Our university's marine technology lab enters student teams in harbour competitions and teaches with the same equipment. We need a hovering underwater vehicle that carries its own energy and finds its way without a tether.

1. Quantity: one a year. Students will alter it between seasons.
2. Size and mass: within 1,250 x 750 x 600 mm for our van rack, and no more than 65 kg ready to dive. The quay crane lifts it by one hook.
3. Water: fresh and salt, to 25 m, IP68.
4. Motion: hold position in a 0.5 m/s current from ahead or from the side, turn on the spot and dive without headway. Full sideways thrust may heel it by 10 degrees at most.
5. Endurance: two hours at an average of 250 W. Our chargers suit 22.2 V lithium packs. Packs must be changed on the quay without exposing the electronics.
6. Payload: 2 kg, weighed in water, at either end, with the vehicle still level.
7. Equipment we own: a scanning sonar, 56 mm across and 79 mm high; a hydrophone array, 70 x 56 x 48 mm; a computer, 114 x 110 x 36 mm. Add views ahead and down, and radio at the surface.
8. Safety: it floats up if power or computing fails. One pull by hand, under 50 N, stops all propulsion without relying on software. A 12 mm test finger must not reach a turning blade.
9. Service: students with hand tools can take the electronics out as one working unit.
10. Cost: EUR 25,000 for materials, bought parts and outside work, without the equipment in item 7.
11. Maker: our workshop has machining, sheet metal, welding, plastics and woodworking, printing and electronics benches; regional suppliers offer casting, moulding, forging, extrusion and surface treatment.

## Design

**Forces and weights to design for**

1. **Current sets the thrust.** With a drag coefficient of 1.2, 0.5 m/s on 0.18 m² of front gives ½·1025·1.2·0.18·0.25 = 28 N. On 0.3 m² of side it gives 46 N.

2. **Mass and volume are one number.** A vehicle that hovers weighs what it displaces, so 65 kg also caps the volume at about 65 litres. I aim for 58 kg and 59.1 litres, which leaves about 1 kg of lift to bring it up when everything fails.

**Hovering without moving surfaces**

3. **Six fixed thrusters of 38 N, in pairs.** One sideways thruster would fall short of 46 N; two give up to 76 N, one of them running in reverse. The surge pair, 348 mm apart, also turns the vehicle with up to 38 × 0.348 = 13 N m. The heave pair, 464 mm apart, controls pitch. Two more thrusters could control roll, but weight low and foam high do that without power: buoyancy acts 22 mm above the mass centre, and 58 × 9.81 × 0.022 = 12.5 N m at a right angle.

4. **Sway thrusters as high as they fit.** They sit at 102 and 128 mm, under the bow shelf and stern platform, about 23 mm below the estimated centre of side area. Full thrust heels the vehicle by asin(76 × 0.023 / 12.5) = 8 degrees. At the surge height of 85 mm it would be about 19.

5. **Flooded direct-drive motors.** A sealed motor needs a shaft seal that wears. Here the stator is potted, and the shaft runs in two water-lubricated polymer bushes.
   - Torque: 38 N through the 78 mm duct, round its 40 mm hub, needs about 62 W of jet power, or 0.18 N m at 3,300 rpm. At half efficiency that is 0.36 N m, against 0.4 rated and 0.5 peak. No reducer is needed.
   - Bearing: 38 N on about 53 mm² of bush flange is 0.7 MPa, sliding at about 1.3 m/s. Wear isn't shown: pressure times speed must be checked against the bush maker's wet limit before release.
   - Structure: four PA12 struts share the thrust. Half of 9.5 N × 25 mm at a strut's slim end, 4.6 mm deep and 3.2 wide, stays under 20 MPa, against a strength of about 45 for printed PA12. Fatigue under reversing thrust is still to be tested.

**A frame that weighs nothing in water**

6. **15 mm HDPE plates.** Aluminium plate of 5 mm would weigh 13.5 kg/m² in air and 8.5 in water, and each square metre would need 10 litres of foam. HDPE just floats, doesn't corrode and is cheap to alter. At floor, cross frames and platform, dowels take the shear; screws pull on barrel nuts in the plate edges.

7. **Lifting eyes in the side plates.** Two legs at 40 degrees above level carrying twice the weight see about 890 N each. Above the 16 mm eye remain 15 mm of plate: 890 / (2 × 15 × 15) = 2.0 MPa, where HDPE yields in shear at about 13.

**Dry rooms and quick battery changes**

8. **One upright hull, 270 mm across.** The computer's 158 mm diagonal would also suit a lying tube, but its leads would split between two end caps. On the upright hull every outside lead plugs into one lid, and drivers and trays hang from that lid. At 25 m the 12 mm lid sees 1.24 × 0.25 × (121/12)² = 32 MPa, perhaps three times that at a hole, against about 240 for 6061-T6.

9. **Batteries in their own tubes.** Packs in the hull would mean opening its seals on the quay. Two 22.2 V, 16 Ah packs hold 710 Wh; 80 per cent of that lasts 2.3 hours at 250 W. Each tube slides out forward after one plug and two screws.

10. **Two O-rings on every piston-type cap, window and lid**, squeezed 20 per cent. A zinc anode protects the hull in salt water.

**Stopping it, and keeping fingers out**

11. **A pull-off magnetic cap.** It works a reed switch through a sealed post. With the cap off, both power boards open without software. A watchdog does the same about 0.22 s after the controller hangs.

12. **Guards at both ends of every water path.** The mesh cells are 8 to 9 mm wide. Cowls turn the surge intakes toward the open sides. The heave leads' ways through the decks, 20 mm wide, let a finger in, but not as far as a blade: the gaps onward round the nozzle are 10 to 11 mm, and the shortest way is 15 + 30 + 15 + 25 = 85 mm, against a test finger 80 mm long.

**Trim for payload and salt**

13. **Stainless weights on studs, low on both cross frames.** Each weighs 0.33 kg, or 0.29 in water. Seven removed make room for 2 kg of payload, which sits further out than they do, so one more moves to the other end to level the vehicle. Five added suit sea water. There is room for 36, and 21 are fitted. A plain stern platform would give payload no hold, so it has ten 5.5 mm holes like the bow shelf's, in two rows centred 450 mm aft of the hull's axis. There 2 kg weigh the stern down with 2 × 450 = 900 kg mm. Eight weights off the stern, 351 mm out on average, and one added at the bow, 343 mm out, give back 0.29 × (8 × 351 + 343) = 914, which leaves the vehicle level fore and aft within about 1 degree. The bow has only eight weights. All of them off, 332 mm out on average, and one added at the stern, 375 mm out, give back 0.29 × (8 × 332 + 375) = 879 kg mm, which levels 2 kg centred 440 mm ahead of the axis, near the shelf's rearmost holes. At 463 mm, the middle of the holes, the payload would dip the bow by about 3 degrees, so it must be centred on the rearmost holes. Payload on top of the bow shelf sits about 180 mm above the weights it replaces. That takes 2 × 9.81 × 0.18 = 3.5 N m off the righting moment, so full sway then heels the vehicle by about 11 degrees, and a little more with the payload on the higher stern platform. With payload aboard, the controller must therefore hold the sway pair to 55 N together; this limit isn't in the model yet. On the platform, 32 mm higher, the heel is then asin(55 × 0.023 / 8.3) = 9 degrees, with 9 N left over the side current. The controller must start with this limit on, and students may lift it only for dives without payload.

**Making one a year within the cost**

No mould or die pays at this volume, so every process works from stock or powder.
- Frame, decks, clamps and foam: routed. Plates need open outlines and rounded inner corners; edge holes are drilled in jigs.
- Hull, battery tubes and caps: turned 6061, the hull left bare and the battery parts anodised. Round shapes let one setting hold a seal bore true.
- Camera and compass housings: turned acetal, which needs no coating. Windows: turned acrylic.
- Nozzles, motor bases, propellers, cowls and sonar post: PA12 powder, which allows curved ducts and blades without tools.
- Brackets, yokes, meshes and weights: laser-cut 316; only the yokes are bent.
- Bearing tubes and shafts: turned 316, the shafts ground. Battery holders: laser-cut 5052.
- Trays: laser-cut acrylic. Mast: sawn slotted profile. Circuit boards: FR4.
- Bought: stators, rotors, drivers, packs, cameras, compass, depth sensor, connectors, seals and fasteners.

**Cables**

Thruster leads are 7 mm, clamped and potted at the motor. The 12 mm battery leads carry opposed pairs of cores, so that their fields cancel at the compass. Slack on the depth and leak sensors' leads lets the lid rise before they are unplugged.

**Assembly**

1. Build the thrusters, batteries, cameras and compass pod.
2. Build and wire the electronics on the upturned lid.
3. Fit surge thrusters, cowls, hull and battery saddles to the floor.
4. Add cross frames, port plate, platform, starboard plate and bow shelf.
5. Lower in the foam, then the decks with the heave thrusters, laying the leads as they come.
6. Fit pod, mast, outer foam and trim weights.
7. Slide in the batteries, close the lid, plug in the leads and pull a vacuum.

For service, the stop cap, 14 plugs and eight screws come off the lid; two of the screws then press it off its seals.

**Check against the brief**

| Need | Verdict |
|---|---|
| Envelope of 1,250 x 750 x 600 mm | Met: 1,133 x 653 x 543 mm, over shade, foam ties and mast |
| 65 kg, one hook | Met: 58 kg, or about 60 with the weights for salt water; four-leg bridle |
| 25 m, IP68 | To be tested under pressure |
| 0.5 m/s current | To be tested: 76 N installed against 28 and 46 N; 55 N sideways with payload |
| Turn on the spot, dive without headway | To be tested: 13 N m in yaw, and 76 N down against about 10 N of lift |
| Heel of 10 degrees | To be tested without payload: 8 estimated. Missed with payload, as the full 76 N would heel it by 11 or more, until the controller is given its limit of 55 N; 9 are then estimated with 2 kg on the platform |
| Two hours at 250 W | Met by calculation: 2.3 hours |
| Pack change | Met: the hull stays shut |
| 2 kg payload, level | To be tested in the water with 2 kg on the shelf, centred 440 mm ahead of the axis (about 3 degrees bow down is estimated at 463 mm), then on the platform, where about 1 degree off level is estimated |
| Owned equipment, views, radio | Met: all have mounts and leads |
| Floats up | Lift met: about 1 kg when trimmed; the watchdog is to be tested |
| Stop under 50 N | To be tested: about 40 N estimated |
| Test finger | To be tested: gaps at raised meshes and cowl leads are about 10 mm; the heave leads' ways through the decks are 20 mm wide, but a blade is 85 mm away through them and the finger is 80 mm long |
| Electronics out as a unit | Met: they leave with the lid; two sensors stay behind |
| Cost | Not costed: the parts list must be priced against EUR 25,000 before release; routed plates, printed ducts, aluminium housings and no tooling serve it |

I accept some weak spots. Roll has no active control, and sideways runs will heel the cameras. The low surge thrusters pitch the vehicle, so the heave pair must correct it. Dives cost steady power against the spare lift. Changing between fresh and salt water means handling weights.

design.py (build123d, millimetres) builds the pieces and their assembly, and ends with product, the parts list, where each made piece names the folder of its shop programs. Its other words: bodies: what moves as one, the first standing still; joins: how the copies of a body hold; joints: a tree, each at 0 in the pose drawn; holds_by: the pair that keeps a setting, or hand, or load; stops: copies that meet at the end of a range; cables: drawn only; order: each copy with the way it comes from, and how far; show: about six seconds of the product at work; comes_out: pulls right out; yearly: how many are made in a year; spec: the ratings, loads, sizes and flows of such a product; drives: what moves each axis; balances: it walks, flies, swims or balances. Part 1 of 4:

FILE: design.py
"""Hovering student AUV: open plate frame, upright pressure hull, six flooded thrusters. The bow is -x, port is -y."""
import math

from build123d import *


UP, DOWN = (Align.CENTER, Align.CENTER, Align.MIN), (Align.CENTER, Align.CENTER, Align.MAX)
SIDES = (-1, 1)
PITCH = {3: 0.5, 4: 0.7, 5: 0.8, 6: 1.0, 8: 1.25, 10: 1.5, 12: 1.75, 16: 2.0}
CLEAR = {3: 3.4, 4: 4.5, 5: 5.5, 6: 6.6}
SINK = 2.24  # countersink diameter over screw size, ISO 10642
PILOT = 2.4  # for 2.9 mm thread-forming screws


def polar(r, angle, *z):
    return (r * math.cos(math.radians(angle)), r * math.sin(math.radians(angle)), *z)


def circle_of(r, count, start=0):
    return [polar(r, start + k * 360 / count) for k in range(count)]


def four(x, y):
    return [(i * x, j * y) for i in SIDES for j in SIDES]


def moved(points, place):
    return [tuple((place * Pos(x, y)).position)[:2] for x, y in points]


def flipped(corners):
    return [(x, -y, r) for x, y, r in reversed(corners)]


# ---- Frame. Outlines are corners (x, y, radius).
PLATE, HEIGHT, HALF, BAY, EDGE_R = 15, 250, 250, 300, 3
FLOOR_Z, SHELF_Z, PLATFORM_Z, DECK_Z = 10, 153, 185, 225  # undersides
FLOOR_TOP, SHELF_TOP, PLATFORM_TOP, DECK_TOP = (z + PLATE for z in (FLOOR_Z, SHELF_Z, PLATFORM_Z, DECK_Z))
WINDOW_LOW, WINDOW_HIGH = 45, 205
SIDE_OUTLINE = [(-400, HEIGHT, 300), (-535, 190, 90), (-495, 35, 130), (-385, 0, 260), (478, 0, 50),
                (512, 170, 60), (484, 218, 14), (564, 244, 6), (548, 261, 16), (440, HEIGHT, 400)]
SIDE_WINDOWS = [[(-322, 212, 14), (-400, 208, 180), (-488, 168, 50), (-462, 72, 90), (-380, WINDOW_LOW, 120), (-322, WINDOW_LOW, 32)],
                [(-277, WINDOW_HIGH, 20), (-277, WINDOW_LOW, 25), (-113, WINDOW_LOW, 60), (70, WINDOW_HIGH, 8)],
                [(138, WINDOW_HIGH, 20), (-45, WINDOW_LOW, 8), (285, WINDOW_LOW, 25), (285, WINDOW_HIGH, 20)],
                [(350, 212, 14), (330, 150, 60), (330, WINDOW_LOW, 20), (445, WINDOW_LOW, 30), (460, 212, 20)]]
SEAT_D, SEAT_DEPTH, WASHER = 13, 8.6, 1.6  # counterbore for an M6 head on its washer
EDGE_HOLE, BARREL, BARREL_FROM = 26, (10, 13), 16  # edge screws pull on barrel nuts in blind pockets
DOWEL, DOWEL_IN, DOWEL_PLAY = (6, 20), 12, 0.1  # dowels place the plates and take the shear
INSERT_D, INSERT_FLANGE = 9, (14, 1.5)  # steel threads as long as the plate is thick
CROSS_SCREWS, FLOOR_SCREWS, DECK_SCREWS, PLATFORM_SCREWS = (30, 118, 148, 230), (-270, -90, 90, 270), (120, 287), (333, 480)
CROSS_DOWELS, FLOOR_DOWELS, PLATFORM_DOWELS, END_SCREW_Y, END_DOWEL_Y = (55, 205), (-180, 180), (321, 467), 140, 200
BRIDLE_HOLES, BRIDLE_HOLE_D, ROPE_WAY = [(-246, 227), (264, 227)], 16, (14, 11)  # the rope lies in a groove of the foam strip
CROSS_TOP_WINDOW = [(-170, 224, 6), (0, 176, 40), (170, 224, 6)]
CROSS_WINDOWS = [[(85, 166, 6), (212, 166, 6), (212, 204, 6)], [(62, 56, 10), (96, 56, 10), (96, 110, 20), (136, 154, 6), (62, 154, 10)]]
CROSS_BORE = 111  # for the battery tubes and the surge jets
SHELF_FRONT, STRIP_BACK, RAIL_W = -505, -420, 22
SHELF_HALF = [(SHELF_FRONT, -HALF, 2), (-BAY - PLATE, -HALF, 2), (-BAY - PLATE, -203, 6), (-385, -52, 30)]
SHELF_WINDOW = [(STRIP_BACK, 95, 8), (-398, 95, 8), (-338, HALF - RAIL_W, 8), (STRIP_BACK, HALF - RAIL_W, 8)]
HANGER_X, HANGER_Y = (-490, -436), -70  # two of the shelf's holes carry the hydrophones
HANGER_HOLES = [(x, HANGER_Y) for x in HANGER_X]
SHELF_HOLES = [(x, s * y) for s in SIDES for x, y in ((-490, 205), (-490, 140), (-462, 170), (-436, 150))] + [(-490, -20), (-462, -55), (-462, -90)] + HANGER_HOLES
SHELF_HOLE_D, RAIL_Y, RAIL_SCREWS, RAIL_NOSE = 5.5, HALF - RAIL_W / 2, (-470, -437, -362), -492
RAIL_Z, PLATFORM_BACK = SHELF_TOP + PLATE / 2, 500
PAYLOAD_HOLES = [(x, y) for x in (420, 480) for y in range(-140, 141, 70)]  # on the stern platform, aft of the sway thruster's lead
FLOOR_WINDOWS = [(-195, 182, 90, 76), (-62, 182, 76, 76)]  # x, y, length, width
WEIGHT, WEIGHT_STUDS, STUD_L = (120, 44, 8), circle_of(35, 2), 100  # each pair of studs takes nine weights
WEIGHT_AT, WEIGHT_STACKS = [(s * 63, 24) for s in SIDES], (3, 5, 7, 6)  # on both cross frames: bow port and starboard, stern starboard and port

# ---- Decks and buoyancy
DECK_FROM, HULL_ROOM, DUCT_D, HEAVE_X = 100, 136, 106, 232
BOW_NOTCHES, STERN_NOTCHES = ((190, 276, 20), (190, 276, 20)), ((140, 276, 26), (140, 276, 20))  # from, to, depth at each side
BOW_WAY, STERN_WAY = (135, -185, -150), (244, 286, -200, -122)  # cable ways
LEAD_W = 20  # open way of the heave thruster's cable
BLOCK_T, BLOCK_PLAY, TUNNEL_HALF, YOKE_ROOM, TIP_ROOM = 65, 0.5, (104, 80), (46, 66), (10, 6)  # the wider tunnel, at the bow, carries the batteries
BLOCK_Z = DECK_Z - BLOCK_T
TUNNEL_T = (BLOCK_Z - FLOOR_TOP) / 2
GUARD_D, GUARD_BORE, GUARD_T, GUARD_R, GUARD_EDGE = 134, 110, 6, 61, 2
MESH_T, MESH_CELL, MESH_WEB = 0.8, 9, 1.2
STRIP, STRIP_AT, STRIP_CORNER, STRIP_R = (560, 60, 35), ((40, -1), (-60, 1)), 14, 10
STRIP_TIES, TIE_W, TIE_T = ((-222, -1), (160, -1), (-230, 1), (170, 1)), 4.8, 1.4
TRIM_FLOAT, TRIM_FLOAT_X, TRIM_FLOAT_R = (80, 22, HEIGHT - WINDOW_HIGH), 214, 6

# ---- Main hull
HULL_D, HULL_BORE, HULL_L, LID_T, BASE_T = 270, 239.7, 225, 12, 26  # the bore suits a 233 x 4 O-ring
HULL_RELIEF = (246, 30, 40)  # the wall is thinner between its screws: bore, start and end of the ramp
HULL_SEAL = dict(bore=HULL_BORE, length=22, cord=4, grooves=(4, 12.5))
HULL_RECESS, HULL_SCREW_R, HULL_THREAD = 220, 127.5, 25
HULL_SCREWS = circle_of(HULL_SCREW_R, 8, 22.5)
LID_JACKS = circle_of(HULL_SCREW_R, 2, 90)  # two of its screws press the lid or base off its seals here
HULL_FEET, FOOT_THREAD = circle_of(100, 4, 45), 15.5
ANODE, ANODE_ROOM = (50, 15), 56  # zinc on bare metal guards the hull; stainless screws and fittings enter aluminium with jointing compound
TUBE_Z = FLOOR_TOP + LID_T
LID_Z, BASE_TOP = TUBE_Z + HULL_L, FLOOR_TOP + BASE_T
LID_TOP = LID_Z + LID_T
PORT_R, INNER_PORT_R, PORT_STEP, PORT_PLAY, SHANK = 94, 62, 24, 0.2, 20
RING = ["stop", "surge port", "network", "surge starboard", "vent", "hydrophones", "sonar", "heave stern", "port battery",
        "starboard battery", "sway stern", "antenna", "heave bow", "bow camera", "sway bow"]
PORT_ANGLE = {name: 180 + k * PORT_STEP for k, name in enumerate(RING)}
PORT = {name: polar(PORT_R, angle) for name, angle in PORT_ANGLE.items()} | {"compass": polar(INNER_PORT_R, 240), "down camera": polar(INNER_PORT_R, 120)}
LARGE, SIGNALS = ["hydrophones", "port battery", "starboard battery"], ["sonar", "antenna", "bow camera", "down camera", "compass"]
PORT_SIZE = {name: 16 if name in LARGE else 12 if name == "stop" else 10 for name in PORT}
SOCKET = {10: (14, 18, 12), 16: (20, 24, 17)}  # by shank: the neck's thread, the plug's ring and its ferrule
SOCKET_HEAD, NECK_L, RING_L, FERRULE_L = 5, 8, 10, 4
PLUG_TOP = LID_TOP + SOCKET_HEAD + RING_L + FERRULE_L
STOP_SEAT = (18, 1.55)
POST_FLANGE, POST_L, REED = (30, 8), 24, (6, 25, 49)  # reed switch: bore, length, depth of its bore
# The cap bears on the post's land and high on its cone, and snaps over a greased ring. It holds over 1 N m, seven times the drag at top speed;
# a pull of about 40 N lifts it, and a hard slanting pull rides it up the cone, so that it cannot jam
CAP_BORE, POST_LAND, CONE_ANGLE, CAP_WELL = 24.2, (23.9, 9.5), 25, 14
GRIP_RING, GRIP_GROOVE = (20, 2.5), (20.2, 4.5, 7.9)  # root, from, to
DETENT = (24.7, 5, 6)  # recess behind the cap's lip, start and end of its ramp: the ring is squeezed 10% in it and 20% under the lip
LANYARD_D, EYE_D, EYE_SINK, EYE_Z = 6, 6.5, 9.5, 57  # the cord from the mast is tied through the stalk
CAP_D, CAP_L, CAP_R, CAP_VENT = 36, 48, 5, 2.5
STALK_D, STALK_L, STALK_THREAD, STALK_STUB, STALK_PIN, MAGNET, RELIEF = 14, 66, 10, 22.5, (8, 16), 6, (8, 2.5)
POTTING = 1  # epoxy that keeps the sea from the magnet
FLOAT, FLOAT_R, FLOAT_TIES = (42, 34, 38), 8, (-9.6, 9.6)

# ---- Rack: it hangs from the lid and comes out with it; z counts from the lid's inner face
TRAY_D, TRAY_T, TRAY_NOTCH, RISER_R = 172, 6, 20, 83
TRAY_POSTS, POST_HEIGHTS, BOARD_LIFT, BOARD_T = circle_of(78, 3), (30, 50, 45), 8, 1.6
NOTCH_ANGLES = [a for a in range(0, 360, 30) if a % 120]
TRAY_Z = [sum(POST_HEIGHTS[:k + 1]) + k * TRAY_T for k in range(3)]
TRAY_TOP = [z + TRAY_T for z in TRAY_Z]
DRIVER, DRIVER_R, DRIVER_EARS, EAR_T = (46, 26, 10), 55, [(0, s * 17) for s in SIDES], 2
DRIVER_ANGLE = {"surge port": 210, "surge starboard": 90, "heave bow": 270, "heave stern": 30, "sway bow": 150, "sway stern": 330}
DRIVER_HOLES = [tuple((Rot(0, 0, a) * Pos(DRIVER_R + x, y)).position)[:2] for a in DRIVER_ANGLE.values() for x, y in DRIVER_EARS]
DEPTH_AT, LEAK_AT, DEPTH_ROOM, DEPTH_SHANK = polar(RISER_R, 60), polar(RISER_R, 300), 30, BASE_T + 8  # these two stay in the base
POWER_BOARD, POWER_HOLES, POWER_Y = (116, 52), four(53, 21), 36
POWER_PLUGS = {"battery": (8, -19), "link": (47, 2), "12 V": (-47, 2), "drivers": [(x, 20) for x in (32, 0, -32)]}
CONTROL_BOARD, CONTROL_HOLES, CONTROL_AT = (104, 64), four(47, 27), (0, -22)
CONTROL_PLUGS = {"pulse": [(x, -26) for x in range(-30, 31, 12)], "link 1": (31, 25), "link 2": (-31, 25), "stop": (-16, 25), "leak": (-5, 25),
                 "switch": (15, 25), "depth": (43, 11), "sonar": (43, -11), "compass": (-43, -11), "usb": (-22, 2)}
COMPUTER, COMPUTER_HOLES = (114, 110, 36), four(45, 45)
SWITCH, SWITCH_HOLES, SWITCH_AT = (45, 45, 8), four(18.5, 18.5), (0, 42)
FAN, FAN_HOLES, FAN_BORE = (40, 10), four(16, 16), 37

# ---- Thruster: the nose points to +z, the nozzle's inlet is z = 0, the pad faces +x
NOZZLE_D, NOZZLE_BORE, NOZZLE_L, TAIL_FROM, TAIL_TO = 100, 78, 60, -47, -68
PAD_X, PAD_Z, PAD_W, PAD_HOLES = 57, -24, 28, four(9.5, 9.5)
FOOT_W, FOOT_T, FOOT_HOLES = 10, 5, circle_of(45.3, 4, 45)
HUB_D, HUB_FROM, HUB_TO, LEAD_Z, LEAD_D = 40, -8, 10, 4, 7
POT_R, POT_FROM, POT_TOP = (7.8, 17.5), 4, 8.8  # potting chamber for the three phase joints, open toward the stator: its radii, least y and roof
SLEEVE_BORE, SLEEVE_D, SLEEVE_TO, JACKET_END = 9.2, 11.2, 24, 12  # the lead's jacket lies 11 mm in resin, 1.1 thick or more
CORE_D, CORE_R, CORE_TURN, CORE_BEND, PHASE_R, PHASE_ANGLES = 2.4, 1.4, 9.6, 1.8, 12, (40, 140, 90)
PINCH, PINCH_EAR, PINCH_RIB, PINCH_SPAN = (24, 8, 8), 3, 0.5, 16  # clamp outside the sleeve: its pad, its ears' thickness, the bite of its two ribs, its screws
PINCH_Y, PINCH_END = SLEEVE_TO + PINCH[1] / 2, SLEEVE_TO + PINCH[1]
PINCH_HOLES = [(s * PINCH_SPAN / 2, PINCH_Y) for s in SIDES]
NOSE_L, NOSE_SEAT, NOSE_HOLES = 30, 15, circle_of(13, 2)
TUBE_FLANGE, TUBE_D, STATOR_SEAT, TUBE_END, BUSH = (34, 2), 12, 10, -32, (5.05, 7, 10, 11, 1)  # bush: bore (5.01 once pressed in), seat, length, flange, its thickness
TUBE_TOP = HUB_TO + TUBE_FLANGE[1]
STATOR_D, STATOR_FROM, STATOR_TO = 28, -30, -10
BELL_D, BELL_END, BELL_FLOOR, END_PLAY = 35, -39, -35, 0.1
COLLAR_Z = TUBE_TOP + BUSH[4] + 1
SHAFT_D, SHAFT_PRESS, SHAFT_TOP, SHAFT_FLAT = 4.95, 5.03, 21, 2.1  # the seat of the rotor is knurled
PROP_D, PROP_END, PROP_PITCH, PROP_HOLES, BLADE_Z = 76, -43, 75, circle_of(10, 2), -29
BLADE = [(15, 26, 2.6), (23, 31, 2.2), (31, 35, 1.8), (39, 36, 1.4)]  # radius, chord, thickness
VENT, VENT_HOLES, FLOOD_D, FLOOD_Z = 4, circle_of(7.5, 4, 45), 3, -4.5  # air leaves, and water runs through winding and bushes
SCREEN_BORE, SCREEN_CELL, SCREEN_ROWS, SCREEN_LIFT, BOSS = 41, 8, (18, 24), 10, (8, 12)  # finger guard: cells in each ring, height over the inlet
THRUST = 38  # newtons at 3,300 rpm
SHEET, BRACKET_HOLES, BRACKET_CORNER, BRACKET_WAIST = 3, four(46, 26), (54, 38), 17
YOKE, YOKE_SCREWS, YOKE_TONGUE, YOKE_DROP = (128, 224), four(12, 100), 34, 52
SURGE_X, SURGE_Y, SURGE_Z, HEAVE_Z = 170, 174, FLOOR_TOP + SHEET + PAD_X, 169
SWAY_X, SWAY_Z = BAY + PLATE + SHEET + PAD_X, (102, 128)  # bow and stern: close under shelf and platform, near the centre of side area
COWL_BORE, COWL_WALL, COWL_LAP, COWL_RUN, COWL_BEND, COWL_TURN = 101, 3, 5, 42, 60, 45
COWL_MOUTH, COWL_LIP, COWL_HOLES = 118, 10, circle_of(55, 4, 45)
COWL_FOOT_X, COWL_FOOT, COWL_LEG, COWL_STRIDE, COWL_SPAN = -24, (20, 32, 6), (20, 10, 45), 38, 62  # two feet stand astride the bracket

# ---- Battery housings: they slide out forward through the cross frame and end flush with it
CAN_D, CAN_BORE, CAN_L, CAN_Z, CAN_FLANGE, CAN_SHANK = 110, 95, 236, 86, 6, 18
CAN_X = CAN_FLANGE + CAN_L / 2 - BAY - PLATE
CAN_SEAL, CAN_RECESS, CAN_SCREW_R, CAP_THREAD = dict(bore=CAN_BORE, length=17, cord=3, grooves=(3, 9.5)), (68, 14), 51.25, 16
CAN_SCREWS, CAN_JACKS = circle_of(CAN_SCREW_R, 4, 45), circle_of(CAN_SCREW_R, 2)
PACK, CRADLE_D, CRADLE_T, CRADLE_HOLE = (74, 62, 182), CAN_BORE - 0.5, 30, 58
CRADLE_VENT = (20, 80)  # a slot past both sides of the pack leads a cell's gas to the relief plug
PLUG_BODY, PLUG_OUTLET = (24, 46), (41, 18, 22)  # outlet: its height over the cap, diameter, reach
CRADLE_FLOOR = CAN_L / 2 - CAN_SEAL["length"] - PACK[2] / 2
SADDLE_X, SADDLE_HALF, SADDLE_TOP, SADDLE_BORE, SADDLE_SCREW, SADDLE_THREAD = (-250, -125), 68, 64, CAN_D + 0.6, 56, 24
HOLDER_HOLES, HOLDER_END, HOLDER_WAIST, HOLDER_BORE = circle_of(65, 2), (73, 8), 26, 34

# ---- Cameras, compass, sonar and mast
CAMERA_D, CAMERA_BORE, CAMERA_L, CAMERA_BACK, CAMERA_X = 74, 54, 72, 12, -372
CAMERA_SEAL, CAMERA_SCREWS, CAMERA_FEET = dict(bore=CAMERA_BORE, length=13, cord=2.5, grooves=(2, 7)), circle_of(32, 4, 45), circle_of(32, 4, 45)
WINDOW_T, BEZEL_T, BEZEL_BORE, BEZEL_SEAT, BEZEL_HEAD = 6, 8, 44, 4, 6
MODULE_LIFT, MODULE_HOLES, M3_THREAD = 18, circle_of(19, 2, 45), 8
PRY_W, PRY_DEPTH, PRY_R = 12, 2, 31  # notches for levering the window out
CLAMP_WALL, CLAMP_GAP = 8, 1
CAMERA_CLAMP, CAMERA_CLAMP_X = dict(r=CAMERA_D / 2, axis=42, screw=46, half=54, ear=29, thread=16.5), -412
CAMERA_Z = SHELF_TOP + CAMERA_CLAMP["axis"]
SHADE_D, SHADE_AT, SHADE_AHEAD, SHADE_FLAT, SHADE_Z, RIM_T, RIM_W, GLAND_ROOM = 170, (-474, 42), 15, 50, 120, 2, 10, 28
SHADE_POSTS, SPACER_D = [(x, s * y) for x, y in ((-20, 50), (30, 48)) for s in SIDES], 16
RIM_SCREWS = moved([polar(SHADE_D / 2 - RIM_W / 2, a) for a in (70, 150, 210, 290)], Pos(-SHADE_AHEAD, 0))
SHADE_TOP = SHADE_Z + PLATE
POD_D, POD_BORE, POD_L, POD_FLOOR, POD_FLAT, POD_X, POD_Z = 128, 76, 53, 12, 52, 33, 183
POD_SEAL, POD_SCREW_R, POD_FEET, POD_FOOT_Z = dict(bore=POD_BORE, length=15, cord=2.5, grooves=(3, 8.5)), 45, (-28, 28), 35
POD_SCREWS, POD_JACKS = circle_of(POD_SCREW_R, 4), circle_of(POD_SCREW_R, 2, 45)
POD_CAP, POD_RECESS, POD_PLUG, POD_PORT = (102, 6), (62, 11), (0, 18), (-24, 0)
COMPASS, COMPASS_X, COMPASS_HOLES = (30, 34, 14), 8, [(8, s * 22) for s in SIDES]
SONAR_AT, SONAR_D, SONAR_BODY, SONAR_L, SONAR_PLUG_Z = (364, -215), 56, 62, 79, 25
SONAR_POST, SONAR_POST_X, SONAR_HOLES = (24, 32, 61), 34, [(37, s * 8) for s in SIDES]
BANDS, BAND_W, BAND_T = (41, 53), 7, 0.7
# The hydrophones hang on rubber, low at the bow, ahead of all foam and air, beside the down camera's view and the port battery's way out
HYDRO, HYDRO_AT, HYDRO_Z, HYDRO_HOLES, HYDRO_SEAT = (70, 56, 22), (-490, HANGER_Y), 56, circle_of(26, 2), (8.5, 2)
HYDRO_ELEMENT, HYDRO_R, HYDRO_BOOT, HYDRO_LEAD_Y = (12, 26), 16, (16, 10), -19
BUFFER, BUFFER_STUD, BUFFER_THREAD = (15, 15), 10, 6.5
HANGER_FOOT, HANGER_EDGE, HANGER_LAND, HANGER_THREAD = HYDRO_Z + BUFFER[1], 10, 20, 17
MAST, MAST_R, MAST_X, MAST_FROM, MAST_TO, MAST_SCREWS, MAST_BORE = 20, 2.5, -87, 27, 543, (42, 228), 4.2
MAST_Y, SLOT = HALF - MAST / 2, [(2.6, 10.5), (2.6, 8.2), (5.5, 8.2), (5.5, 6.6), (2.7, 3.8)]  # half of a 5 mm T-slot
MAST_SEAT = 5.5
CLAMP_Z, CLAMP_BOX, CLAMP_STEP, CLAMP_SLIT, CLAMP_SCREW_X, ANTENNA_AT, ANTENNA_LEAN = 364, (-28, 41, -22, 24), (16, -8), 5, -20, (29, 11), 6


# ---- Features that many pieces share
def rounded(corners, plane=Plane.XY):
    with BuildSketch(plane) as shape:
        with BuildLine():
            if any(r for x, y, r in corners):
                FilletPolyline(*[(x, y) for x, y, r in corners], radius=[r for x, y, r in corners], close=True)
            else:
                Polyline(*[(x, y) for x, y, r in corners], close=True)
        make_face()
    return shape.sketch


def rectangle(x0, x1, y0, y1, r):
    return rounded([(x0, y0, r), (x1, y0, r), (x1, y1, r), (x0, y1, r)])


def raise_plate(shape, thickness, mode=Mode.ADD, z=0):
    extrude(Pos(0, 0, z) * shape, thickness, dir=(0, 0, 1), mode=mode)


def turned(profile):
    revolve(rounded([(*p, 0)[:3] for p in profile], Plane.XZ), Axis.Z)


def on(points, z):
    return [Pos(x, y, z) for x, y in points]


def under(points, z):
    return [Pos(x, y, z) * Rot(180, 0, 0) for x, y in points]


def facing(at, way):
    return Plane(origin=at, z_dir=way).location


def bore(places, d, depth):
    with Locations(*places):
        Cylinder(d / 2, depth, align=DOWN, mode=Mode.SUBTRACT)


def drill_depth(d, thread):
    return thread + 2.5 * PITCH[d]


def tap(places, d, thread):
    bore(places, d, thread)
    bore(places, d - PITCH[d], drill_depth(d, thread))


def countersink(places, d, depth):
    with Locations(*places):
        CounterSinkHole(CLEAR[d] / 2, SINK * d / 2, depth, 90)


def barrels(screws):
    return [(x - u * BARREL_FROM, y - v * BARREL_FROM) for (x, y, _), (u, v, _) in screws]


BARREL_DEPTH = (PLATE + BARREL[1]) / 2


def edge_joints(screws, dowels=(), from_above=False):
    """Holes in a plate's edges for screws and dowels; the pockets of the barrel nuts open on the face that is out of sight."""
    bore([facing(*hole) for hole in screws], CLEAR[6], EDGE_HOLE)
    bore(on(barrels(screws), PLATE) if from_above else under(barrels(screws), 0), BARREL[0], BARREL_DEPTH)
    if dowels:
        bore([facing(*hole) for hole in dowels], DOWEL[0], DOWEL_IN)


def insert_holes(places):
    bore(places, INSERT_D, PLATE)
    bore(places, INSERT_FLANGE[0] + 0.5, INSERT_FLANGE[1])


def spigot(bore, length, cord, grooves, play=0.15):
    """Piston with O-ring grooves for 20% squeeze, from z = 0 up."""
    r, root, wide = (bore - play) / 2, bore / 2 - 0.8 * cord, 1.35 * cord
    return [(r, 0), *[p for z in grooves for p in ((r, z), (root, z), (root, z + wide), (r, z + wide))], (r, length - 1), (r - 0.5, length)]


def ring_heights(seal):
    return [z + 1.35 * seal["cord"] / 2 for z in seal["grooves"]]


def ring_size(seal):
    return math.floor(round(seal["bore"] - 1.6 * seal["cord"], 1)), seal["cord"]


def lead_in(seal):
    """Radial and axial size of the 20 degree cone that an O-ring enters by."""
    return seal["cord"] / 4, round(seal["cord"] / 4 / math.tan(math.radians(20)), 1)


def cap_profile(d, flange, seal, recess):
    """End cap: flange under z = 0, spigot above."""
    floor = seal["length"] - recess[1]
    return [(0, -flange), (d / 2 - 1, -flange), (d / 2, 1 - flange), (d / 2, 0), *spigot(**seal), (recess[0] / 2, seal["length"]), (recess[0] / 2, floor), (0, floor)]


# ---- Frame
FRAME_SEATS = ([(s * (BAY + PLATE / 2), z) for s in SIDES for z in CROSS_SCREWS] + [(x, FLOOR_Z + PLATE / 2) for x in FLOOR_SCREWS]
               + [(s * x, DECK_Z + PLATE / 2) for s in SIDES for x in DECK_SCREWS] + [(x, PLATFORM_Z + PLATE / 2) for x in PLATFORM_SCREWS])
NOSE_SEAT_AT, POD_SEATS, MAST_SEATS = (RAIL_NOSE, RAIL_Z), [(POD_X + x, POD_Z + POD_FOOT_Z) for x in POD_FEET], [(MAST_X, z) for z in MAST_SCREWS]
FRAME_DOWELS = ([(s * (BAY + PLATE / 2), z) for s in SIDES for z in CROSS_DOWELS] + [(x, FLOOR_Z + PLATE / 2) for x in FLOOR_DOWELS]
                + [(x, PLATFORM_Z + PLATE / 2) for x in PLATFORM_DOWELS])
DOWEL_SEAT = (DOWEL[0] + DOWEL_PLAY, DOWEL[1] - DOWEL_IN + 1)


def side_plate(outer, inner, seats, mast=()):
    with BuildPart() as plate:
        raise_plate(rounded(SIDE_OUTLINE), PLATE)
        for window in SIDE_WINDOWS:
            raise_plate(rounded(window), PLATE, Mode.SUBTRACT)
        bore(outer(BRIDLE_HOLES), BRIDLE_HOLE_D, PLATE)
        fillet(plate.edges().group_by(Axis.Z)[0] + plate.edges().group_by(Axis.Z)[-1], EDGE_R)
        bore(outer(seats), CLEAR[6], PLATE)
        bore(outer(seats), SEAT_D, SEAT_DEPTH)
        bore(inner(FRAME_DOWELS), *DOWEL_SEAT)
        if mast:
            bore(outer(mast), CLEAR[5], PLATE)
            bore(outer(mast), SEAT_D, MAST_SEAT)
    return plate.part


def on_top(points):
    return on(points, PLATE)


def underneath(points):
    return under(points, 0)


def make_port_plate():
    return side_plate(on_top, underneath, FRAME_SEATS + [NOSE_SEAT_AT] + POD_SEATS)


def make_starboard_plate():
    return side_plate(underneath, on_top, FRAME_SEATS + [NOSE_SEAT_AT], MAST_SEATS)


def side_edges(ys):
    return [((s * HALF, y, PLATE / 2), (s, 0, 0)) for s in SIDES for y in ys]


def long_edges(xs):
    return [((x, s * HALF, PLATE / 2), (0, s, 0)) for s in SIDES for x in xs]


def floor_ends(y):
    return [((x, v, PLATE / 2), (x / BAY, 0, 0)) for x, v in four(BAY, y)]


CROSS_RAILS = [(s * RAIL_Y, RAIL_Z) for s in SIDES]
END_SCREWS, END_DOWELS = ([(s * y, FLOOR_Z + PLATE / 2) for s in SIDES] for y in (END_SCREW_Y, END_DOWEL_Y))
SWAY_HOLES = [[(u, z + v) for u, v in BRACKET_HOLES] for z in SWAY_Z]
STUD_HOLES = [(x + u, z + v) for x, z in WEIGHT_AT for u, v in WEIGHT_STUDS]
LOCK_HOLES = [(s * SURGE_Y + u, CAN_Z + v) for s in SIDES for u, v in HOLDER_HOLES]
CROSS_INSERTS = [SWAY_HOLES[0] + STUD_HOLES + LOCK_HOLES, SWAY_HOLES[1] + STUD_HOLES]  # bow, stern
CROSS_HOLES = CROSS_INSERTS[0] + SWAY_HOLES[1]


def make_cross_frame():
    """It fits either end, its upper face inward."""
    with BuildPart() as frame:
        raise_plate(rectangle(-HALF, HALF, 0, HEIGHT, 2), PLATE)
        raise_plate(rounded(CROSS_TOP_WINDOW), PLATE, Mode.SUBTRACT)
        for s in SIDES:
            for window in CROSS_WINDOWS:
                raise_plate(rounded([(s * x, y, r) for x, y, r in window]), PLATE, Mode.SUBTRACT)
        bore(on([(s * SURGE_Y, CAN_Z) for s in SIDES], PLATE), CROSS_BORE, PLATE)
        bore(on_top(CROSS_RAILS + END_SCREWS), CLEAR[6], PLATE)
        bore(on_top(CROSS_RAILS) + underneath(END_SCREWS), SEAT_D, SEAT_DEPTH)
        bore(on_top(END_DOWELS), *DOWEL_SEAT)
        insert_holes(on_top(CROSS_HOLES))
        edge_joints(side_edges(CROSS_SCREWS), side_edges(CROSS_DOWELS), from_above=True)
    return frame.part


def both_sides(x, spread):
    return [(x, s * SURGE_Y + k * spread) for s in SIDES for k in SIDES]


SURGE_HOLES = [(SURGE_X - PAD_Z + u, s * SURGE_Y + v) for s in SIDES for u, v in BRACKET_HOLES]
COWL_FEET, SADDLE_HOLES = both_sides(SURGE_X + COWL_FOOT_X, COWL_SPAN), [p for x in SADDLE_X for p in both_sides(x, SADDLE_SCREW)]
FLOOR_INSERTS = SURGE_HOLES + COWL_FEET
GUARD_HOLES = circle_of(GUARD_R, 4, 45)
INLET_HOLES = [p for s in SIDES for p in moved(GUARD_HOLES, Pos(s * HEAVE_X, 0))]  # each heave duct has a mesh under the floor too
FLOOR_JOINTS = long_edges(FLOOR_SCREWS) + floor_ends(END_SCREW_Y), long_edges(FLOOR_DOWELS) + floor_ends(END_DOWEL_Y)


def make_floor():
    with BuildPart() as floor:
        raise_plate(rectangle(-BAY, BAY, -HALF, HALF, 2), PLATE)
        for s in SIDES:
            for x, y, length, width in FLOOR_WINDOWS:
                raise_plate(rectangle(x - length / 2, x + length / 2, s * y - width / 2, s * y + width / 2, 12), PLATE, Mode.SUBTRACT)
        bore(on(circle_of(HEAVE_X, 2), PLATE), DUCT_D, PLATE)
        bore(on(INLET_HOLES, PLATE), 3, PLATE)
        bore(on([DEPTH_AT], PLATE), DEPTH_ROOM, PLATE)
        bore(on([(0, 0)], PLATE), ANODE_ROOM, PLATE)
        bore(on(HULL_FEET + SADDLE_HOLES, PLATE), CLEAR[6], PLATE)
        insert_holes(underneath(FLOOR_INSERTS))
        edge_joints(*FLOOR_JOINTS)
    return floor.part


SHELF_TAPPED = [(x, s * RAIL_Y) for s in SIDES for x in RAIL_SCREWS]
CAMERA_CLAMP_HOLES = [(CAMERA_CLAMP_X, s * CAMERA_CLAMP["screw"]) for s in SIDES]
SHADE_HOLES, DOWN_CAMERA_HOLES = moved(SHADE_POSTS, Pos(*SHADE_AT)), moved(CAMERA_FEET, Pos(*SHADE_AT))


def make_bow_shelf():
    with BuildPart() as shelf:
        raise_plate(rounded(SHELF_HALF + flipped(SHELF_HALF)), PLATE)
        for window in (SHELF_WINDOW, flipped(SHELF_WINDOW)):
            raise_plate(rounded(window), PLATE, Mode.SUBTRACT)
        bore(on(SHELF_HOLES, PLATE), SHELF_HOLE_D, PLATE)
        bore(on(SHELF_TAPPED, PLATE), 6, PLATE)
        bore(on(SHADE_HOLES + CAMERA_CLAMP_HOLES, PLATE), CLEAR[6], PLATE)
        bore(on(DOWN_CAMERA_HOLES, PLATE), CLEAR[4], PLATE)
        bore(on([SHADE_AT], PLATE), GLAND_ROOM, PLATE)
    return shelf.part


RAIL_END, RAIL_CROSS = ((-BAY - PLATE, 0, PLATE / 2), (1, 0, 0)), ((RAIL_NOSE, RAIL_W / 2, PLATE / 2), (0, 1, 0))


def make_shelf_rail():
    with BuildPart() as rail:
        raise_plate(rectangle(SHELF_FRONT, -BAY - PLATE, -RAIL_W / 2, RAIL_W / 2, 2), PLATE)
        bore(on([(x, 0) for x in RAIL_SCREWS], PLATE), CLEAR[6], PLATE)
        bore(on([(x, 0) for x in RAIL_SCREWS], PLATE), SEAT_D, SEAT_DEPTH)
        bore([facing(*RAIL_CROSS)], 6, RAIL_W)
        edge_joints([RAIL_END])
    return rail.part


PLATFORM_HOLES = [(SONAR_AT[0] + x, SONAR_AT[1] + y) for x, y in SONAR_HOLES]


def make_stern_platform():
    with BuildPart() as platform:
        raise_plate(rectangle(BAY + PLATE, PLATFORM_BACK, -HALF, HALF, 2), PLATE)
        bore(on(PLATFORM_HOLES, PLATE), CLEAR[4], PLATE)
        bore(on(PAYLOAD_HOLES, PLATE), SHELF_HOLE_D, PLATE)
        edge_joints(long_edges(PLATFORM_SCREWS), long_edges(PLATFORM_DOWELS))
    return platform.part


def make_trim_weight():
    with BuildPart() as weight:
        raise_plate(rectangle(-WEIGHT[0] / 2, WEIGHT[0] / 2, -WEIGHT[1] / 2, WEIGHT[1] / 2, 6), WEIGHT[2])
        bore(on(WEIGHT_STUDS, WEIGHT[2]), CLEAR[6], WEIGHT[2])
    return weight.part


# ---- Decks and buoyancy. They are drawn for the stern; those of the bow are turned round.
def bay_outline(notches, way=None, play=0):
    half = HALF - play
    (a0, a1, a), (b0, b1, b) = notches
    corners = [(DECK_FROM, -half, 4), (a0, -half, 2), (a0, a - HALF, 9), (a1, a - HALF, 9), (a1, -half, 2), (BAY - play, -half, 2),
               (BAY - play, half, 2), (b1, half, 2), (b1, HALF - b, 9), (b0, HALF - b, 9), (b0, half, 2), (DECK_FROM, half, 4)]
    if way:
        corners += [(DECK_FROM, way[2], 4), (way[0], way[2], 12), (way[0], way[1], 12), (DECK_FROM, way[1], 4)]
    return rounded(corners)


def hull_cut(thickness, lead_to=0):
    bore([Pos(0, 0, thickness)], 2 * HULL_ROOM, thickness)
    bore([Pos(HEAVE_X, 0, thickness)], DUCT_D, thickness)
    if lead_to:
        raise_plate(rectangle(DECK_FROM, lead_to, -LEAD_W / 2, LEAD_W / 2, 9), thickness, Mode.SUBTRACT)


YOKE_HOLES = moved(YOKE_SCREWS, Pos(HEAVE_X, 0))
DECK_LEAD_TO = HULL_ROOM + 13


def deck(notches, bow_way=None, stern_way=None):
    with BuildPart() as plate:
        raise_plate(bay_outline(notches, bow_way), PLATE)
        hull_cut(PLATE, DECK_LEAD_TO)
        if stern_way:
            raise_plate(rectangle(*stern_way, 18), PLATE, Mode.SUBTRACT)
        raise_plate(yoke_recess(), SHEET, Mode.SUBTRACT)
        bore(on(YOKE_HOLES, PLATE), CLEAR[4], PLATE)
        bore(on([(HEAVE_X + x, y) for x, y in GUARD_HOLES], PLATE), 3, PLATE)
        edge_joints(long_edges(DECK_SCREWS))
    return plate.part


def yoke_recess():
    return Pos(HEAVE_X, 0) * yoke_outline(0.5)


def yoke_outline(play=0):
    x, y = YOKE[0] / 2 + play, YOKE[1] / 2 + play
    half = [(-24 - play, -y, 10), (24 + play, -y, 10), (x, -45, 40), (x, 45, 40)]
    return rounded(half + [(-u, -v, r) for u, v, r in half])


def make_bow_deck():
    return deck(BOW_NOTCHES, bow_way=BOW_WAY)


def make_stern_deck():
    return deck(STERN_NOTCHES, stern_way=STERN_WAY)


def yoke_room():
    return rectangle(HEAVE_X - YOKE_ROOM[0] / 2, HEAVE_X + YOKE_ROOM[0] / 2, -YOKE_ROOM[1], 0, 9)


def open_way(x0, x1, y0, y1):
    return rectangle(x0, BAY + 20, y0, y1, 18)


def block(notches, bow_way=None, stern_way=None):
    with BuildPart() as foam:
        raise_plate(bay_outline(notches, bow_way, BLOCK_PLAY), BLOCK_T)
        hull_cut(BLOCK_T, HEAVE_X)
        raise_plate(yoke_room(), BLOCK_T, Mode.SUBTRACT)
        bore(on(YOKE_HOLES, BLOCK_T), *TIP_ROOM)
        if stern_way:
            raise_plate(open_way(*stern_way), BLOCK_T, Mode.SUBTRACT)
    return foam.part


def make_bow_block():
    return block(BOW_NOTCHES, bow_way=BOW_WAY)


def make_stern_block():
    return block(STERN_NOTCHES, stern_way=STERN_WAY)


def tunnel(half):
    with BuildPart() as foam:
        raise_plate(rectangle(DECK_FROM, BAY - BLOCK_PLAY, -half, half, 2), TUNNEL_T)
        hull_cut(TUNNEL_T)
    return foam.part


def make_wide_tunnel_block():
    return tunnel(TUNNEL_HALF[0])


def make_tunnel_block():
    return tunnel(TUNNEL_HALF[1])


def foam_bar(size, corner, edge):
    with BuildPart() as bar:
        raise_plate(rectangle(-size[0] / 2, size[0] / 2, -size[1] / 2, size[1] / 2, corner), size[2])
        fillet(bar.edges().group_by(Axis.Z)[-1], edge)
    return bar.part


ROPE_X = (BRIDLE_HOLES[1][0] - STRIP_AT[0][0], STRIP_AT[1][0] - BRIDLE_HOLES[0][0])  # the starboard strip is turned round


def rope_way(x):
    return rectangle(x - ROPE_WAY[0] / 2, x + ROPE_WAY[0] / 2, STRIP[1] / 2 - ROPE_WAY[1], STRIP[1] / 2 + ROPE_WAY[1], 5)


def make_foam_strip():
    with BuildPart() as strip:
        add(foam_bar(STRIP, STRIP_CORNER, STRIP_R))
        for x in ROPE_X:
            raise_plate(rope_way(x), STRIP[2], Mode.SUBTRACT)
    return strip.part


def make_trim_float():
    return foam_bar(TRIM_FLOAT, 8, TRIM_FLOAT_R)


def make_guard_ring():
    with BuildPart() as ring:
        Cylinder(GUARD_D / 2, GUARD_T, align=UP)
        bore([Pos(0, 0, GUARD_T)], GUARD_BORE, GUARD_T)
        fillet(ring.edges().group_by(Axis.Z)[-1], GUARD_EDGE)
        bore(on(GUARD_HOLES, GUARD_T), CLEAR[3], GUARD_T)
    return ring.part


def mesh(d, holes, reach):
    step, rows = MESH_CELL + MESH_WEB, range(-7, 8)
    cells = [(step * (i + j / 2), step * j * math.sqrt(3) / 2) for i in rows for j in rows]
    with BuildPart() as screen:
        with BuildSketch():
            Circle(d / 2)
            with Locations(*[cell for cell in cells if math.hypot(*cell) < reach]):
                RegularPolygon(MESH_CELL / 2, 6, major_radius=False, rotation=30, mode=Mode.SUBTRACT)
            with Locations(*holes):
                Circle(CLEAR[3] / 2, mode=Mode.SUBTRACT)
        extrude(amount=MESH_T)
    return screen.part


def make_heave_mesh():
    return mesh(GUARD_D, GUARD_HOLES, 54)


def make_intake_mesh():
    return mesh(COWL_MOUTH, COWL_HOLES, 46)


def make_thruster_mesh():
    with BuildPart() as screen:
        with BuildSketch():
            Circle(NOZZLE_D / 2)
            Circle(SCREEN_BORE / 2, mode=Mode.SUBTRACT)
            for k, count in enumerate(SCREEN_ROWS):
                add(cell_ring(SCREEN_BORE / 2 + MESH_WEB + k * (SCREEN_CELL + MESH_WEB), count), mode=Mode.SUBTRACT)
            with Locations(*FOOT_HOLES):
                Circle(CLEAR[3] / 2, mode=Mode.SUBTRACT)
        extrude(amount=MESH_T)
    return screen.part


def cell_ring(r, count):
    with BuildSketch() as cells:
        Circle(r + SCREEN_CELL)
        Circle(r, mode=Mode.SUBTRACT)
        with PolarLocations(r + SCREEN_CELL / 2, count):
            Rectangle(SCREEN_CELL + 2, MESH_WEB, mode=Mode.SUBTRACT)
    return cells.sketch


# ---- Main hull. The lid and the caps are drawn with their spigots up.
def tube_profile(d, seal, length, relief=None):
    r, (out, along) = seal["bore"] / 2, lead_in(seal)
    mouth = [(r + out, 0), (r, along)] + ([(r, relief[1]), (relief[0] / 2, relief[2])] if relief else [])
    return [(d / 2 - 0.5, 0), (d / 2, 0.5), (d / 2, length - 0.5), (d / 2 - 0.5, length), *[(x, length - z) for x, z in mouth], *mouth[::-1]]


HULL_TUBE_PROFILE = tube_profile(HULL_D, HULL_SEAL, HULL_L, HULL_RELIEF)
LID_PROFILE = cap_profile(HULL_D, LID_T, HULL_SEAL, (HULL_RECESS, HULL_SEAL["length"]))
BASE_PROFILE = cap_profile(HULL_D, LID_T, HULL_SEAL, (HULL_RECESS, HULL_SEAL["length"] + LID_T - BASE_T))
LID_PORTS = {name: (x, -y) for name, (x, y) in PORT.items()}
POST_THREAD, DRIVER_THREAD = 7.2, 7


def make_hull_tube():
    with BuildPart() as tube:
        turned(HULL_TUBE_PROFILE)
        tap(on(HULL_SCREWS, HULL_L) + under(HULL_SCREWS, 0), 5, HULL_THREAD)
    return tube.part


def make_hull_lid():
    with BuildPart() as lid:
        turned(LID_PROFILE)
        countersink(under(HULL_SCREWS, -LID_T), 5, LID_T)
        bore(under(LID_JACKS, -LID_T), 5, LID_T)
        for name, at in LID_PORTS.items():
            bore(under([at], -LID_T), PORT_SIZE[name] + PORT_PLAY, LID_T)
        bore(under([LID_PORTS["stop"]], -LID_T), *STOP_SEAT)
        tap(on(TRAY_POSTS, 0), 4, POST_THREAD)
        tap(on(DRIVER_HOLES, 0), 3, DRIVER_THREAD)
    return lid.part


def make_hull_base():
    with BuildPart() as base:
        turned(BASE_PROFILE)
        countersink(under(HULL_SCREWS, -LID_T), 5, LID_T)
        bore(under(LID_JACKS, -LID_T), 5, LID_T)
        tap(under(HULL_FEET + [(0, 0)], -LID_T), 6, FOOT_THREAD)
        bore(under([DEPTH_AT], -LID_T), 10 + PORT_PLAY, BASE_T)
    return base.part


CONE_SLOPE = math.tan(math.radians(CONE_ANGLE))
POST_HEAD = [(POST_LAND[0], 0), (POST_LAND[0], GRIP_GROOVE[1]), GRIP_GROOVE[:2], GRIP_GROOVE[::2], (POST_LAND[0], GRIP_GROOVE[2]), POST_LAND,
             (POST_LAND[0] - 2 * CONE_SLOPE * (POST_L - POST_LAND[1]), POST_L), (0, POST_L)]  # diameter and height over the flange
STOP_POST_PROFILE = [(0, -SHANK), (5, -SHANK), (6, 1 - SHANK), (6, 0), (POST_FLANGE[0] / 2, 0), (POST_FLANGE[0] / 2, POST_FLANGE[1]),
                     *[(d / 2, z + POST_FLANGE[1]) for d, z in POST_HEAD]]
CAP_DEPTH = POST_L + 1
CAP_MOUTH = [(CAP_BORE / 2 + 0.7, 0), (CAP_BORE / 2, 1.8)]
CAP_RECESS = [(CAP_BORE / 2, DETENT[1]), (DETENT[0] / 2, DETENT[2]), (DETENT[0] / 2, POST_LAND[1])]
CAP_CONE = [(CAP_BORE / 2, POST_LAND[1]), (CAP_WELL / 2, POST_LAND[1] + (CAP_BORE - CAP_WELL) / 2 / CONE_SLOPE)]
STOP_CAP_PROFILE = [*CAP_MOUTH, *CAP_RECESS, *CAP_CONE, (CAP_WELL / 2, CAP_DEPTH), (STALK_THREAD / 2, CAP_DEPTH), (STALK_THREAD / 2, CAP_L),
                    (CAP_D / 2, CAP_L, CAP_R), (CAP_D / 2, 0, 2)]
CAP_VENT_AT, EYE_MOUTHS = ((0, CAP_D / 2, CAP_DEPTH - 2.5), (0, 1, 0)), [((0, s * STALK_D / 2, EYE_Z), (0, s, 0)) for s in SIDES]
STALK_PROFILE = [(0, -STALK_STUB), (STALK_THREAD / 2 - 1, -STALK_STUB), (STALK_THREAD / 2, 1 - STALK_STUB), (STALK_THREAD / 2, -RELIEF[1]), (RELIEF[0] / 2, -RELIEF[1]),
                 (RELIEF[0] / 2, 0), (STALK_D / 2, 0), (STALK_D / 2, STALK_L), (STALK_PIN[0] / 2 - 0.05, STALK_L), (STALK_PIN[0] / 2 - 0.05, STALK_L + STALK_PIN[1]), (0, STALK_L + STALK_PIN[1])]


def make_stop_post():
    with BuildPart() as post:
        turned(STOP_POST_PROFILE)
        bore(under([(0, 0)], -SHANK), REED[0], REED[2])
    return post.part


def make_stop_cap():
    with BuildPart() as cap:
        turned(STOP_CAP_PROFILE)
        bore([facing(*CAP_VENT_AT)], CAP_VENT, CAP_D / 2)  # lets the water out
    return cap.part


def make_stop_stalk():
    with BuildPart() as stalk:
        turned(STALK_PROFILE)
        bore(under([(0, 0)], -STALK_STUB), MAGNET + 0.1, MAGNET + POTTING)
        with Locations(*[facing(*mouth) for mouth in EYE_MOUTHS]):
            CounterSinkHole(EYE_D / 2, EYE_SINK / 2, STALK_D, 90)
    return stalk.part


def make_stop_float():
    with BuildPart() as cork:
        add(foam_bar(FLOAT, 9, FLOAT_R))
        bore(under([(0, 0)], 0), STALK_PIN[0], STALK_PIN[1] + 1)
    return cork.part


POWER_PLACES = [Rot(0, 0, a) * Pos(0, POWER_Y) for a in (0, 180)]
POWER_TRAY_HOLES = [p for place in POWER_PLACES for p in moved(POWER_HOLES, place)]
CONTROL_TRAY_HOLES = moved(CONTROL_HOLES, Pos(*CONTROL_AT)) + moved(SWITCH_HOLES, Pos(*SWITCH_AT))

def tray(holes):
    with BuildPart() as sheet:
        Cylinder(TRAY_D / 2, TRAY_T, align=UP)
        bore(on([polar(TRAY_D / 2 - 2, a) for a in NOTCH_ANGLES], TRAY_T), TRAY_NOTCH, TRAY_T)
        bore(on(TRAY_POSTS, TRAY_T), CLEAR[4], TRAY_T)
        for points, d in holes:
            bore(on(points, TRAY_T), d, TRAY_T)
    return sheet.part


def make_power_tray():
    return tray([(POWER_TRAY_HOLES + FAN_HOLES, 3), ([(0, 0)], FAN_BORE - 3)])


def make_computer_tray():
    return tray([(COMPUTER_HOLES, CLEAR[4]), ([(0, 0)], 70)])


def make_control_tray():
    return tray([(CONTROL_TRAY_HOLES, 3)])


def board(size, holes):
    with BuildPart() as pcb:
        Box(*size, BOARD_T, align=UP)
        bore(on(holes, BOARD_T), 3.2, BOARD_T)
    return pcb.part


def make_power_board():
    return board(POWER_BOARD, POWER_HOLES)


def make_control_board():
    return board(CONTROL_BOARD, CONTROL_HOLES)


# ---- Thruster
PAD_PLACES = [facing((PAD_X, y, PAD_Z + z), (1, 0, 0)) for y, z in PAD_HOLES]


def flood_hole(across):
    return (across / 2, 0, FLOOD_Z), (1, 0, 0)


def make_nozzle():
    r, big = NOZZLE_BORE / 2, NOZZLE_D / 2
    with BuildPart() as nozzle:
        turned([(r, -NOZZLE_L), (r + 3, -NOZZLE_L, 1), (big, -22, 100), (big, 0, 4), (r + 4, 0, 2), (r, -11, 24)])
        with BuildSketch(Plane.YZ.offset(r + 3)):
            with Locations((0, PAD_Z)):
                RectangleRounded(PAD_W, PAD_W, 4.5)
        extrude(amount=PAD_X - r - 3)
        bore(PAD_PLACES, 4, 9)
        turned([(0, TAIL_FROM), (HUB_D / 2 - 1, TAIL_FROM), (HUB_D / 2 - 2, TAIL_FROM - 8, 16), (7, TAIL_TO, 6), (0, TAIL_TO)])
        with Locations((0, 0, TAIL_FROM - 7)):
            with PolarLocations(r / 2 + 5.5, 4, 45):
                Box(r - 9, 2.6, 9)
        with PolarLocations(big - 5, 4, 45):
            Box(14, FOOT_W + 0.5, FOOT_T, align=DOWN, mode=Mode.SUBTRACT)
        with Locations(*on(FOOT_HOLES, -NOZZLE_L)):
            Cylinder(BOSS[0] / 2, BOSS[1], align=UP)
        bore(on(FOOT_HOLES, -FOOT_T) + under(FOOT_HOLES, -NOZZLE_L), PILOT, 10)
    return nozzle.part


def along_lead(y):
    return facing((0, y, LEAD_Z), (0, 1, 0))


def potting_room():
    with BuildPart() as room:
        with BuildSketch(Plane.XY.offset(HUB_FROM)) as chamber:
            Circle(POT_R[1])
            Circle(POT_R[0], mode=Mode.SUBTRACT)
            split(bisect_by=Plane.XZ.offset(-POT_FROM), keep=Keep.BOTTOM)
            fillet(chamber.vertices().group_by(Axis.Y)[0], 1.5)
        extrude(amount=POT_TOP - HUB_FROM)
        with Locations(along_lead(JACKET_END)):
            Cylinder(SLEEVE_BORE / 2, SLEEVE_TO - 1 - JACKET_END, align=UP)
    return room.part


def lead_grip():
    """The lead's way through the clamp: two ribs bite its jacket, and the mouth is flared."""
    r = LEAD_D / 2
    ribs = [p for y in (2, 5) for p in ((r, y - 0.9), (r - PINCH_RIB, y - 0.3), (r - PINCH_RIB, y + 0.3), (r, y + 0.9))]
    with BuildPart() as way:
        turned([(0, -2), (r, -2), *ribs, (r, PINCH[1] - 1.5), (r + 0.8, PINCH[1]), (0, PINCH[1])])
    return along_lead(SLEEVE_TO) * way.part


def core_ways():
    """Each core runs from the jacket's end to its joint with one of the stator's tails."""
    return [[(u, JACKET_END, LEAD_Z + v), (u, CORE_TURN, LEAD_Z + v), *[polar(PHASE_R, angle, LEAD_Z + v)] * (v > 0), polar(PHASE_R, angle, STATOR_TO)]
            for (u, v), angle in zip(circle_of(CORE_R, 3, 30), PHASE_ANGLES)]


def make_motor_base():
    with BuildPart() as strut:
        with BuildSketch(Plane.YZ.offset(HUB_D / 2 - 2)):
            with Locations((0, 1)):
                SlotOverall(14, 3.6, rotation=90)
        with BuildSketch(Plane.YZ.offset(42)):
            with Locations((0, -FOOT_T / 2)):
                SlotOverall(FOOT_T - 0.4, 3.2, rotation=90)
        loft()
        with Locations((45, 0, 0)):
            Box(9, FOOT_W, FOOT_T, align=DOWN)
    with BuildPart() as base:
        with Locations((0, 0, HUB_FROM)):
            Cylinder(HUB_D / 2, HUB_TO - HUB_FROM, align=UP)
        with PolarLocations(0, 4, 45):
            add(strut.part)
        bore([Pos(0, 0, HUB_TO)], TUBE_D + 0.3, HUB_TO - HUB_FROM)
        bore(on(FOOT_HOLES, 0), CLEAR[3], FOOT_T)
        bore(on(NOSE_HOLES, HUB_TO), PILOT, 11)
        bore([facing(*flood_hole(HUB_D))], VENT, HUB_D)
        with Locations(along_lead(POT_R[1])):
            Cylinder(SLEEVE_D / 2, SLEEVE_TO - POT_R[1], align=UP)
        with BuildSketch(Plane.XY.offset(LEAD_Z - PINCH[2])):
            with Locations((0, PINCH_Y)):
                SlotOverall(*PINCH[:2])
            with Locations((0, SLEEVE_TO)):
                Rectangle(SLEEVE_D / 2, 2 * (SLEEVE_TO - POT_R[1]))
        extrude(amount=PINCH[2])
        add([potting_room(), lead_grip()], mode=Mode.SUBTRACT)
        bore(on(PINCH_HOLES, LEAD_Z), PILOT, PINCH[2])
    return base.part


def make_lead_clamp():
    width = PINCH[1] - 0.6
    with BuildPart() as clamp:
        with BuildSketch(Plane.XY.offset(LEAD_Z)):
            with Locations((0, PINCH_Y)):
                SlotOverall(PINCH[0], width)
        extrude(amount=PINCH_EAR)
        with Locations(along_lead(PINCH_Y)):
            Cylinder(SLEEVE_D / 2, width)
        split(bisect_by=Plane.XY.offset(LEAD_Z), keep=Keep.TOP)
        add(lead_grip(), mode=Mode.SUBTRACT)
        bore(on(PINCH_HOLES, LEAD_Z + PINCH_EAR), CLEAR[3], PINCH_EAR)
    return clamp.part


def make_nose_cone():
    r, skirt = HUB_D / 2, HUB_TO + 0.3
    with BuildPart() as nose:
        with BuildSketch(Plane.XZ):
            with BuildLine():
                Polyline((0, HUB_TO + NOSE_L), (0, skirt), (r, skirt), (r, HUB_TO + NOSE_L - r))
                RadiusArc((r, HUB_TO + NOSE_L - r), (0, HUB_TO + NOSE_L), -r)
            make_face()
        revolve(axis=Axis.Z)
        bore(under([(0, 0)], skirt), TUBE_FLANGE[0] + 0.5, TUBE_TOP - skirt)
        bore(under([(0, 0)], skirt), 15, SHAFT_TOP + 2 - skirt)
        bore(under(NOSE_HOLES, skirt), CLEAR[3], NOSE_L)
        bore(under(NOSE_HOLES, NOSE_SEAT), 6.6, NOSE_L)
        bore(under([(0, 0)], skirt), VENT, NOSE_L)
        raise_plate(rectangle(-VENT / 2, VENT / 2, -HUB_D, HUB_D, 0), TUBE_TOP + FLOOD_D - skirt, Mode.SUBTRACT, skirt)
    return nose.part


BEARING_TUBE_PROFILE = [(BUSH[1] / 2 + 0.3, TUBE_END), (STATOR_SEAT / 2 - 0.33, TUBE_END), (STATOR_SEAT / 2 - 0.03, TUBE_END + 0.3), (STATOR_SEAT / 2 - 0.03, STATOR_TO),
                        (TUBE_D / 2, STATOR_TO), (TUBE_D / 2, HUB_TO), (TUBE_FLANGE[0] / 2, HUB_TO), (TUBE_FLANGE[0] / 2, TUBE_TOP),
                        (BUSH[1] / 2 + 0.3, TUBE_TOP), (BUSH[1] / 2, TUBE_TOP - 0.3), (BUSH[1] / 2, TUBE_END + 0.3)]
THRUST_Z = TUBE_END - BUSH[4] - END_PLAY
SHAFT_PROFILE = [(0, BELL_END), (SHAFT_PRESS / 2 - 0.3, BELL_END), (SHAFT_PRESS / 2, BELL_END + 0.5), (SHAFT_PRESS / 2, THRUST_Z - 0.5), (SHAFT_D / 2, THRUST_Z),
                 (SHAFT_D / 2, SHAFT_TOP - 0.4), (SHAFT_D / 2 - 0.4, SHAFT_TOP), (0, SHAFT_TOP)]


def make_bearing_tube():
    with BuildPart() as tube:
        turned(BEARING_TUBE_PROFILE)
        bore(on(NOSE_HOLES, TUBE_TOP), CLEAR[3], TUBE_FLANGE[1])
        bore([facing(*flood_hole(TUBE_D))], FLOOD_D, TUBE_D)
    return tube.part


def make_motor_shaft():
    with BuildPart() as shaft:
        turned(SHAFT_PROFILE)
        raise_plate(rectangle(-SHAFT_D, SHAFT_D, -SHAFT_D, -SHAFT_FLAT, 0), SHAFT_TOP, Mode.SUBTRACT, COLLAR_Z + 0.5)
    return shaft.part


def propeller(hand):
    with BuildPart() as blade:
        for r, chord, thick in BLADE:
            with BuildSketch(Plane.YZ.offset(r)):
                with Locations((0, BLADE_Z)):
                    SlotOverall(chord, thick, rotation=hand * math.degrees(math.atan(PROP_PITCH / (2 * math.pi * r))))
        loft()
        Cylinder(PROP_D / 2, 4 * NOZZLE_L, mode=Mode.INTERSECT)
    with BuildPart() as screw:
        with Locations((0, 0, PROP_END)):
            Cylinder(HUB_D / 2, STATOR_TO - PROP_END, align=UP)
        with PolarLocations(0, 3):
            add(blade.part)
        bore([Pos(0, 0, STATOR_TO)], BELL_D + 0.4, STATOR_TO - BELL_END)
        bore(on(PROP_HOLES, BELL_END), CLEAR[3], BELL_END - PROP_END)
        bore(on(VENT_HOLES, BELL_END), VENT, BELL_END - PROP_END)
    return screw.part


def make_right_propeller():
    return propeller(1)


def make_left_propeller():
    return propeller(-1)


def make_thruster_bracket():
    with BuildPart() as bracket:
        x, y = BRACKET_CORNER
        half = [(x, y, 8), (0, BRACKET_WAIST, 40), (-x, y, 8)]
        raise_plate(rounded(half + flipped(half)), SHEET)
        bore(on(BRACKET_HOLES, SHEET), CLEAR[6], SHEET)
        countersink(under(PAD_HOLES, 0), 3, SHEET)
    return bracket.part


YOKE_BEND_Y = PAD_X + 2 * SHEET  # where the flat ends and the tongue begins to turn down
YOKE_PAD_Z = HEAVE_Z - PAD_Z - DECK_Z
YOKE_PAD = [((x, -PAD_X - SHEET, YOKE_PAD_Z + z), (0, -1, 0)) for x, z in PAD_HOLES]
